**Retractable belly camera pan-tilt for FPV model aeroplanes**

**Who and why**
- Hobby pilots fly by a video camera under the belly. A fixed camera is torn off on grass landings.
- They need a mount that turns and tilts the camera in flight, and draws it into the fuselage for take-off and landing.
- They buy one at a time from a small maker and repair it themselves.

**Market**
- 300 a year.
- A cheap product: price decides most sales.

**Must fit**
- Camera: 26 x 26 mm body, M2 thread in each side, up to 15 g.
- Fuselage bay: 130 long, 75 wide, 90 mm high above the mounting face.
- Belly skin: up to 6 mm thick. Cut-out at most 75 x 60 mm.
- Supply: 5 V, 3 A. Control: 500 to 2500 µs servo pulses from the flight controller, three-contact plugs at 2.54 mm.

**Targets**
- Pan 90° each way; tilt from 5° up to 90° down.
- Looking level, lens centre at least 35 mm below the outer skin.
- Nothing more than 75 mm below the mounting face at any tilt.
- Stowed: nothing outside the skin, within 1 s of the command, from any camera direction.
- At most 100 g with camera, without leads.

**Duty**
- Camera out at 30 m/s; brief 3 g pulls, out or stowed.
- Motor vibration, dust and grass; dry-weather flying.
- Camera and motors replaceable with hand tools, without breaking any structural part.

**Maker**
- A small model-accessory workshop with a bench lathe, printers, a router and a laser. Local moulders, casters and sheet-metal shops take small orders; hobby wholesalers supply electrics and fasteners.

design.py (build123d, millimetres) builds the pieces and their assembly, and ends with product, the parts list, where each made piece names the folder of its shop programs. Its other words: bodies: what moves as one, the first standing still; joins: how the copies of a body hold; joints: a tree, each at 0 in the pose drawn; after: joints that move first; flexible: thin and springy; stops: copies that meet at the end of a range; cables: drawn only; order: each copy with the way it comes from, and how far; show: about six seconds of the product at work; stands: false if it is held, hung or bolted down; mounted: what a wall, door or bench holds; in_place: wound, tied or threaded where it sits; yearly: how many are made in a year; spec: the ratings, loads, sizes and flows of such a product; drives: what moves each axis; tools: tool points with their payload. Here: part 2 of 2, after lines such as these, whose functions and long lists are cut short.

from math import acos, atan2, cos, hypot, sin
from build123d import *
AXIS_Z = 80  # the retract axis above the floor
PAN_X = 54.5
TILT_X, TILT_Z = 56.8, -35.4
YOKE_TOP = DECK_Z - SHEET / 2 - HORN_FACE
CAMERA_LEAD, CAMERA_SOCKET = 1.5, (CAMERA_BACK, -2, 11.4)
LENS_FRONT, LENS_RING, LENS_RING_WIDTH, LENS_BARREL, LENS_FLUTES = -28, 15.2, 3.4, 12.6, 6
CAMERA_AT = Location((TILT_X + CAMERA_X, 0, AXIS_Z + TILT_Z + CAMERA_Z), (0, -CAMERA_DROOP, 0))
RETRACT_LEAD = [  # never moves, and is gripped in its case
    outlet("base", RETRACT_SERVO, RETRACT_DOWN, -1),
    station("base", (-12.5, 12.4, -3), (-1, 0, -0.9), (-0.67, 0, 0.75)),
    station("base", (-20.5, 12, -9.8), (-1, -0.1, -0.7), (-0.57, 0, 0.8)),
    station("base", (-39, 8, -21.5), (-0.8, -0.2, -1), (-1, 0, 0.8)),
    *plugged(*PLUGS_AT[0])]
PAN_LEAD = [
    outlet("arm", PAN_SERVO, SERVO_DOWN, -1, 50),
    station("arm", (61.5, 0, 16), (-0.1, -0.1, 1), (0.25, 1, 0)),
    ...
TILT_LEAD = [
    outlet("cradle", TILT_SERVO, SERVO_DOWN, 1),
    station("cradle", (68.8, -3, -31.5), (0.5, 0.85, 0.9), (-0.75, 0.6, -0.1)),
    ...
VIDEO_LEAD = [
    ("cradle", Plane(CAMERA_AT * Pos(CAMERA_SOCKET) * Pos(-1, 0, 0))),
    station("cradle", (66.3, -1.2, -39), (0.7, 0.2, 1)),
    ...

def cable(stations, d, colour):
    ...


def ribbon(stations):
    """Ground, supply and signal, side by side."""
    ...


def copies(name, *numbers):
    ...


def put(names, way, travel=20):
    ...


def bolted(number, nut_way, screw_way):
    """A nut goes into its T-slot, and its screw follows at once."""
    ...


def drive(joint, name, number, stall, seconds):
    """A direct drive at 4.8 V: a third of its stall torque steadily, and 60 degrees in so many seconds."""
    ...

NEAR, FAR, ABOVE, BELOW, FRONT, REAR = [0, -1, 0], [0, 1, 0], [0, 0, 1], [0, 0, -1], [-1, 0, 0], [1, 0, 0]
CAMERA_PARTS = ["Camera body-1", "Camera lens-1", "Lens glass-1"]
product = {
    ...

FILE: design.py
    "joints": [
        {"name": "retract", "type": "hinge", "on": "base", "moves": "arm", "at": [0, 0, AXIS_Z], "axis": NEAR, "range": [0, 70],
         "after": {"pan": 0}},
        {"name": "pan", "type": "hinge", "on": "arm", "moves": "yoke", "at": [PAN_X, 0, AXIS_Z + YOKE_TOP], "axis": ABOVE, "range": [-90, 90]},
        {"name": "tilt", "type": "hinge", "on": "yoke", "moves": "cradle", "at": [TILT_X, 0, AXIS_Z + TILT_Z], "axis": NEAR, "range": [-5, 90]}],
    # Deployed, both feet of the arm lie on the base. Stowed, the powered servo alone holds it; from 60 degrees on, the head is inside the belly.
    # The servo bears 0.023 N m stowed and 0.04 N m in the airstream; a 3 g pull in mid-stroke asks half its stall torque for a moment.
    "stops": [{"joint": "retract", "at": 0, "between": ["Near arm plate-1", "Base plate-1"]}],
    "drives": [drive("retract", "Retract servo", 1, 0.18, 0.1), drive("pan", "Head servo", 1, 0.15, 0.12), drive("tilt", "Head servo", 2, 0.15, 0.12)],
    "tools": [{"on": "Camera lens-1", "at": list((CAMERA_AT * Pos(LENS_FRONT, 0, 0)).position), "payload_kg": 0.015}],
    # Servo rail: 5 V, 3 A, from a current-limited regulator on the flight battery that feeds these three servos only; stalled together they take 2.3 A.
    # It shares only ground with the rail of the receiver and the flight servos, so that a jam or a chafed lead cannot drop that one.
    # The pulses, 500 to 2500 us at 50 Hz for 180 degrees, come from the flight controller; it and the regulator are the aeroplane's
    #   retract servo (motor, potentiometer and driver in its case): first auxiliary output, RETRACT_LEAD, Plug-1, 0.8 A; it ends where the feet just touch
    #   pan servo: second auxiliary output, PAN_LEAD, Plug-2, 0.7 A
    #   tilt servo: third auxiliary output, TILT_LEAD, Plug-3, 0.7 A
    # Camera rail: 5 V, 70 mA, from the video transmitter; supply, ground and video in one sheath, VIDEO_LEAD, Plug-4
    # The head passes the fork with pan within 20 degrees of centre, at any tilt. So the stow switch and the failsafe override both sliders:
    # the controller centres pan and tilt, raises the arm 0.5 s later, and frees the sliders only when the arm is down again.
    # No brake, fuse or stop button of its own.
    "cables": [*ribbon(RETRACT_LEAD), *ribbon(PAN_LEAD), *ribbon(TILT_LEAD), cable(VIDEO_LEAD, CAMERA_LEAD, "black")],
    "order": [
        put(["Base plate-1"], ABOVE),
        put(["Retract bracket-1", "Pivot cheek-1"], ABOVE), put(["Retract bracket-2"], ABOVE),
        put(["Pivot bush-1"], NEAR, 6),
        put(["Retract servo case-1", "Retract servo output-1"], ABOVE),
        put(copies("Ear screw", 1, 2), NEAR),
        {"group": "deck", "steps": [
            put(["Pan deck-1"], ABOVE), put(["Head servo case-1", "Head servo output-1"], BELOW, 30),
            put(copies("Ear screw", 3, 4), BELOW)]},
        {"group": "arm", "steps": [
            put(["Far arm plate-1"], FAR), put(["Insert-1"], NEAR), put(["Arm cross plate-1"], NEAR), put(["@deck"], NEAR),
            *bolted(1, FRONT, FAR), *bolted(2, ABOVE, FAR), *bolted(3, ABOVE, FAR)]},
        put(["@arm"], ABOVE, 40),
        put(["Short screw-1"], FAR),
        {"group": "near side", "steps": [
            put(["Near arm plate-1"], NEAR), put(["Double horn-1"], FAR), put(copies("Short screw", 5, 6), NEAR), put(copies("Horn nut", 1, 2), FAR)]},
        put(["@near side"], NEAR, 30),
        *bolted(6, FRONT, NEAR), *bolted(7, ABOVE, NEAR), *bolted(8, ABOVE, NEAR),
        put(["Spline screw-1"], NEAR),
        {"group": "yoke", "steps": [
            put(["Yoke plate-1"], ABOVE), put(["Pan horn-1"], ABOVE), put(copies("Horn screw", 1, 2), BELOW), put(["Near yoke cheek-1"], NEAR)]},
        put(["@yoke"], BELOW),  # set straight at 1500 us before its horn screws are tightened
        {"group": "screw and washer", "steps": [put(["Yoke screw-1"], BELOW), put(["Yoke washer-1"], ABOVE)]},
        put(["@screw and washer"], BELOW, 30),
        put(["Pivot bush-2"], FAR),
        {"group": "cradle", "steps": [
            put(["Cradle top plate-1"], ABOVE), put(["Tilt bracket-1"], BELOW), put(["Head servo case-2", "Head servo output-2"], BELOW),
            put(copies("Ear screw", 5, 6), FAR),
            put(["Far cradle plate-1"], FAR), put(["Cradle back plate-1"], NEAR, 30),
            *bolted(4, ABOVE, FAR), *bolted(5, REAR, FAR),
            {"group": "near cradle side", "steps": [put(["Near cradle plate-1"], NEAR), put(["Insert-2"], FAR)]},
            put(["@near cradle side"], NEAR),
            *bolted(9, ABOVE, NEAR), *bolted(10, REAR, NEAR)]},
        put(["@cradle"], FAR, 55),
        put(["Short screw-2"], NEAR),
        {"group": "far cheek", "steps": [
            put(["Far yoke cheek-1"], FAR), put(["Single horn-1"], NEAR), put(copies("Short screw", 7, 8), FAR), put(copies("Horn nut", 3, 4), NEAR)]},
        put(["@far cheek"], FAR),
        put(["Spline screw-2"], FAR),
        {"put": ["Lock nut-11"], "path": [[0, 0, 5], [30, 0, 0]]}, put(["Frame screw-11"], FAR),  # in through the fork's open end, and down
        put(CAMERA_PARTS, FRONT, 40), put(["Short screw-3"], FAR), put(["Short screw-4"], NEAR),
        put(copies("Plug", 1, 2, 3, 4), NEAR),  # they come crimped to their leads, which are threaded through the cross plate here
        {"put": ["Cable tie-1", "Anchor tie-1"], "in_place": "tied"}],
    "show": [
        {"move": {"retract": 70}, "seconds": 1},
        {"move": {"retract": 0}, "seconds": 1},
        {"move": {"pan": 80, "tilt": 25}, "seconds": 1},
        {"move": {"pan": -80, "tilt": 45}, "seconds": 1.4},
        {"move": {"pan": 0, "tilt": 90}, "seconds": 0.9},
        {"move": {"tilt": 0}, "seconds": 0.7}],
    "stands": False,
    "mounted": ["Base plate-1"],
    "spec": {"grams": 80, "volts": 5,
             "loads": [{"on": "Camera body-1", "newtons": 1.2, "way": REAR},  # the airstream at 30 m/s
                       {"on": "Camera body-1", "newtons": 1.1, "way": BELOW}]},  # the head in a 3 g pull
}
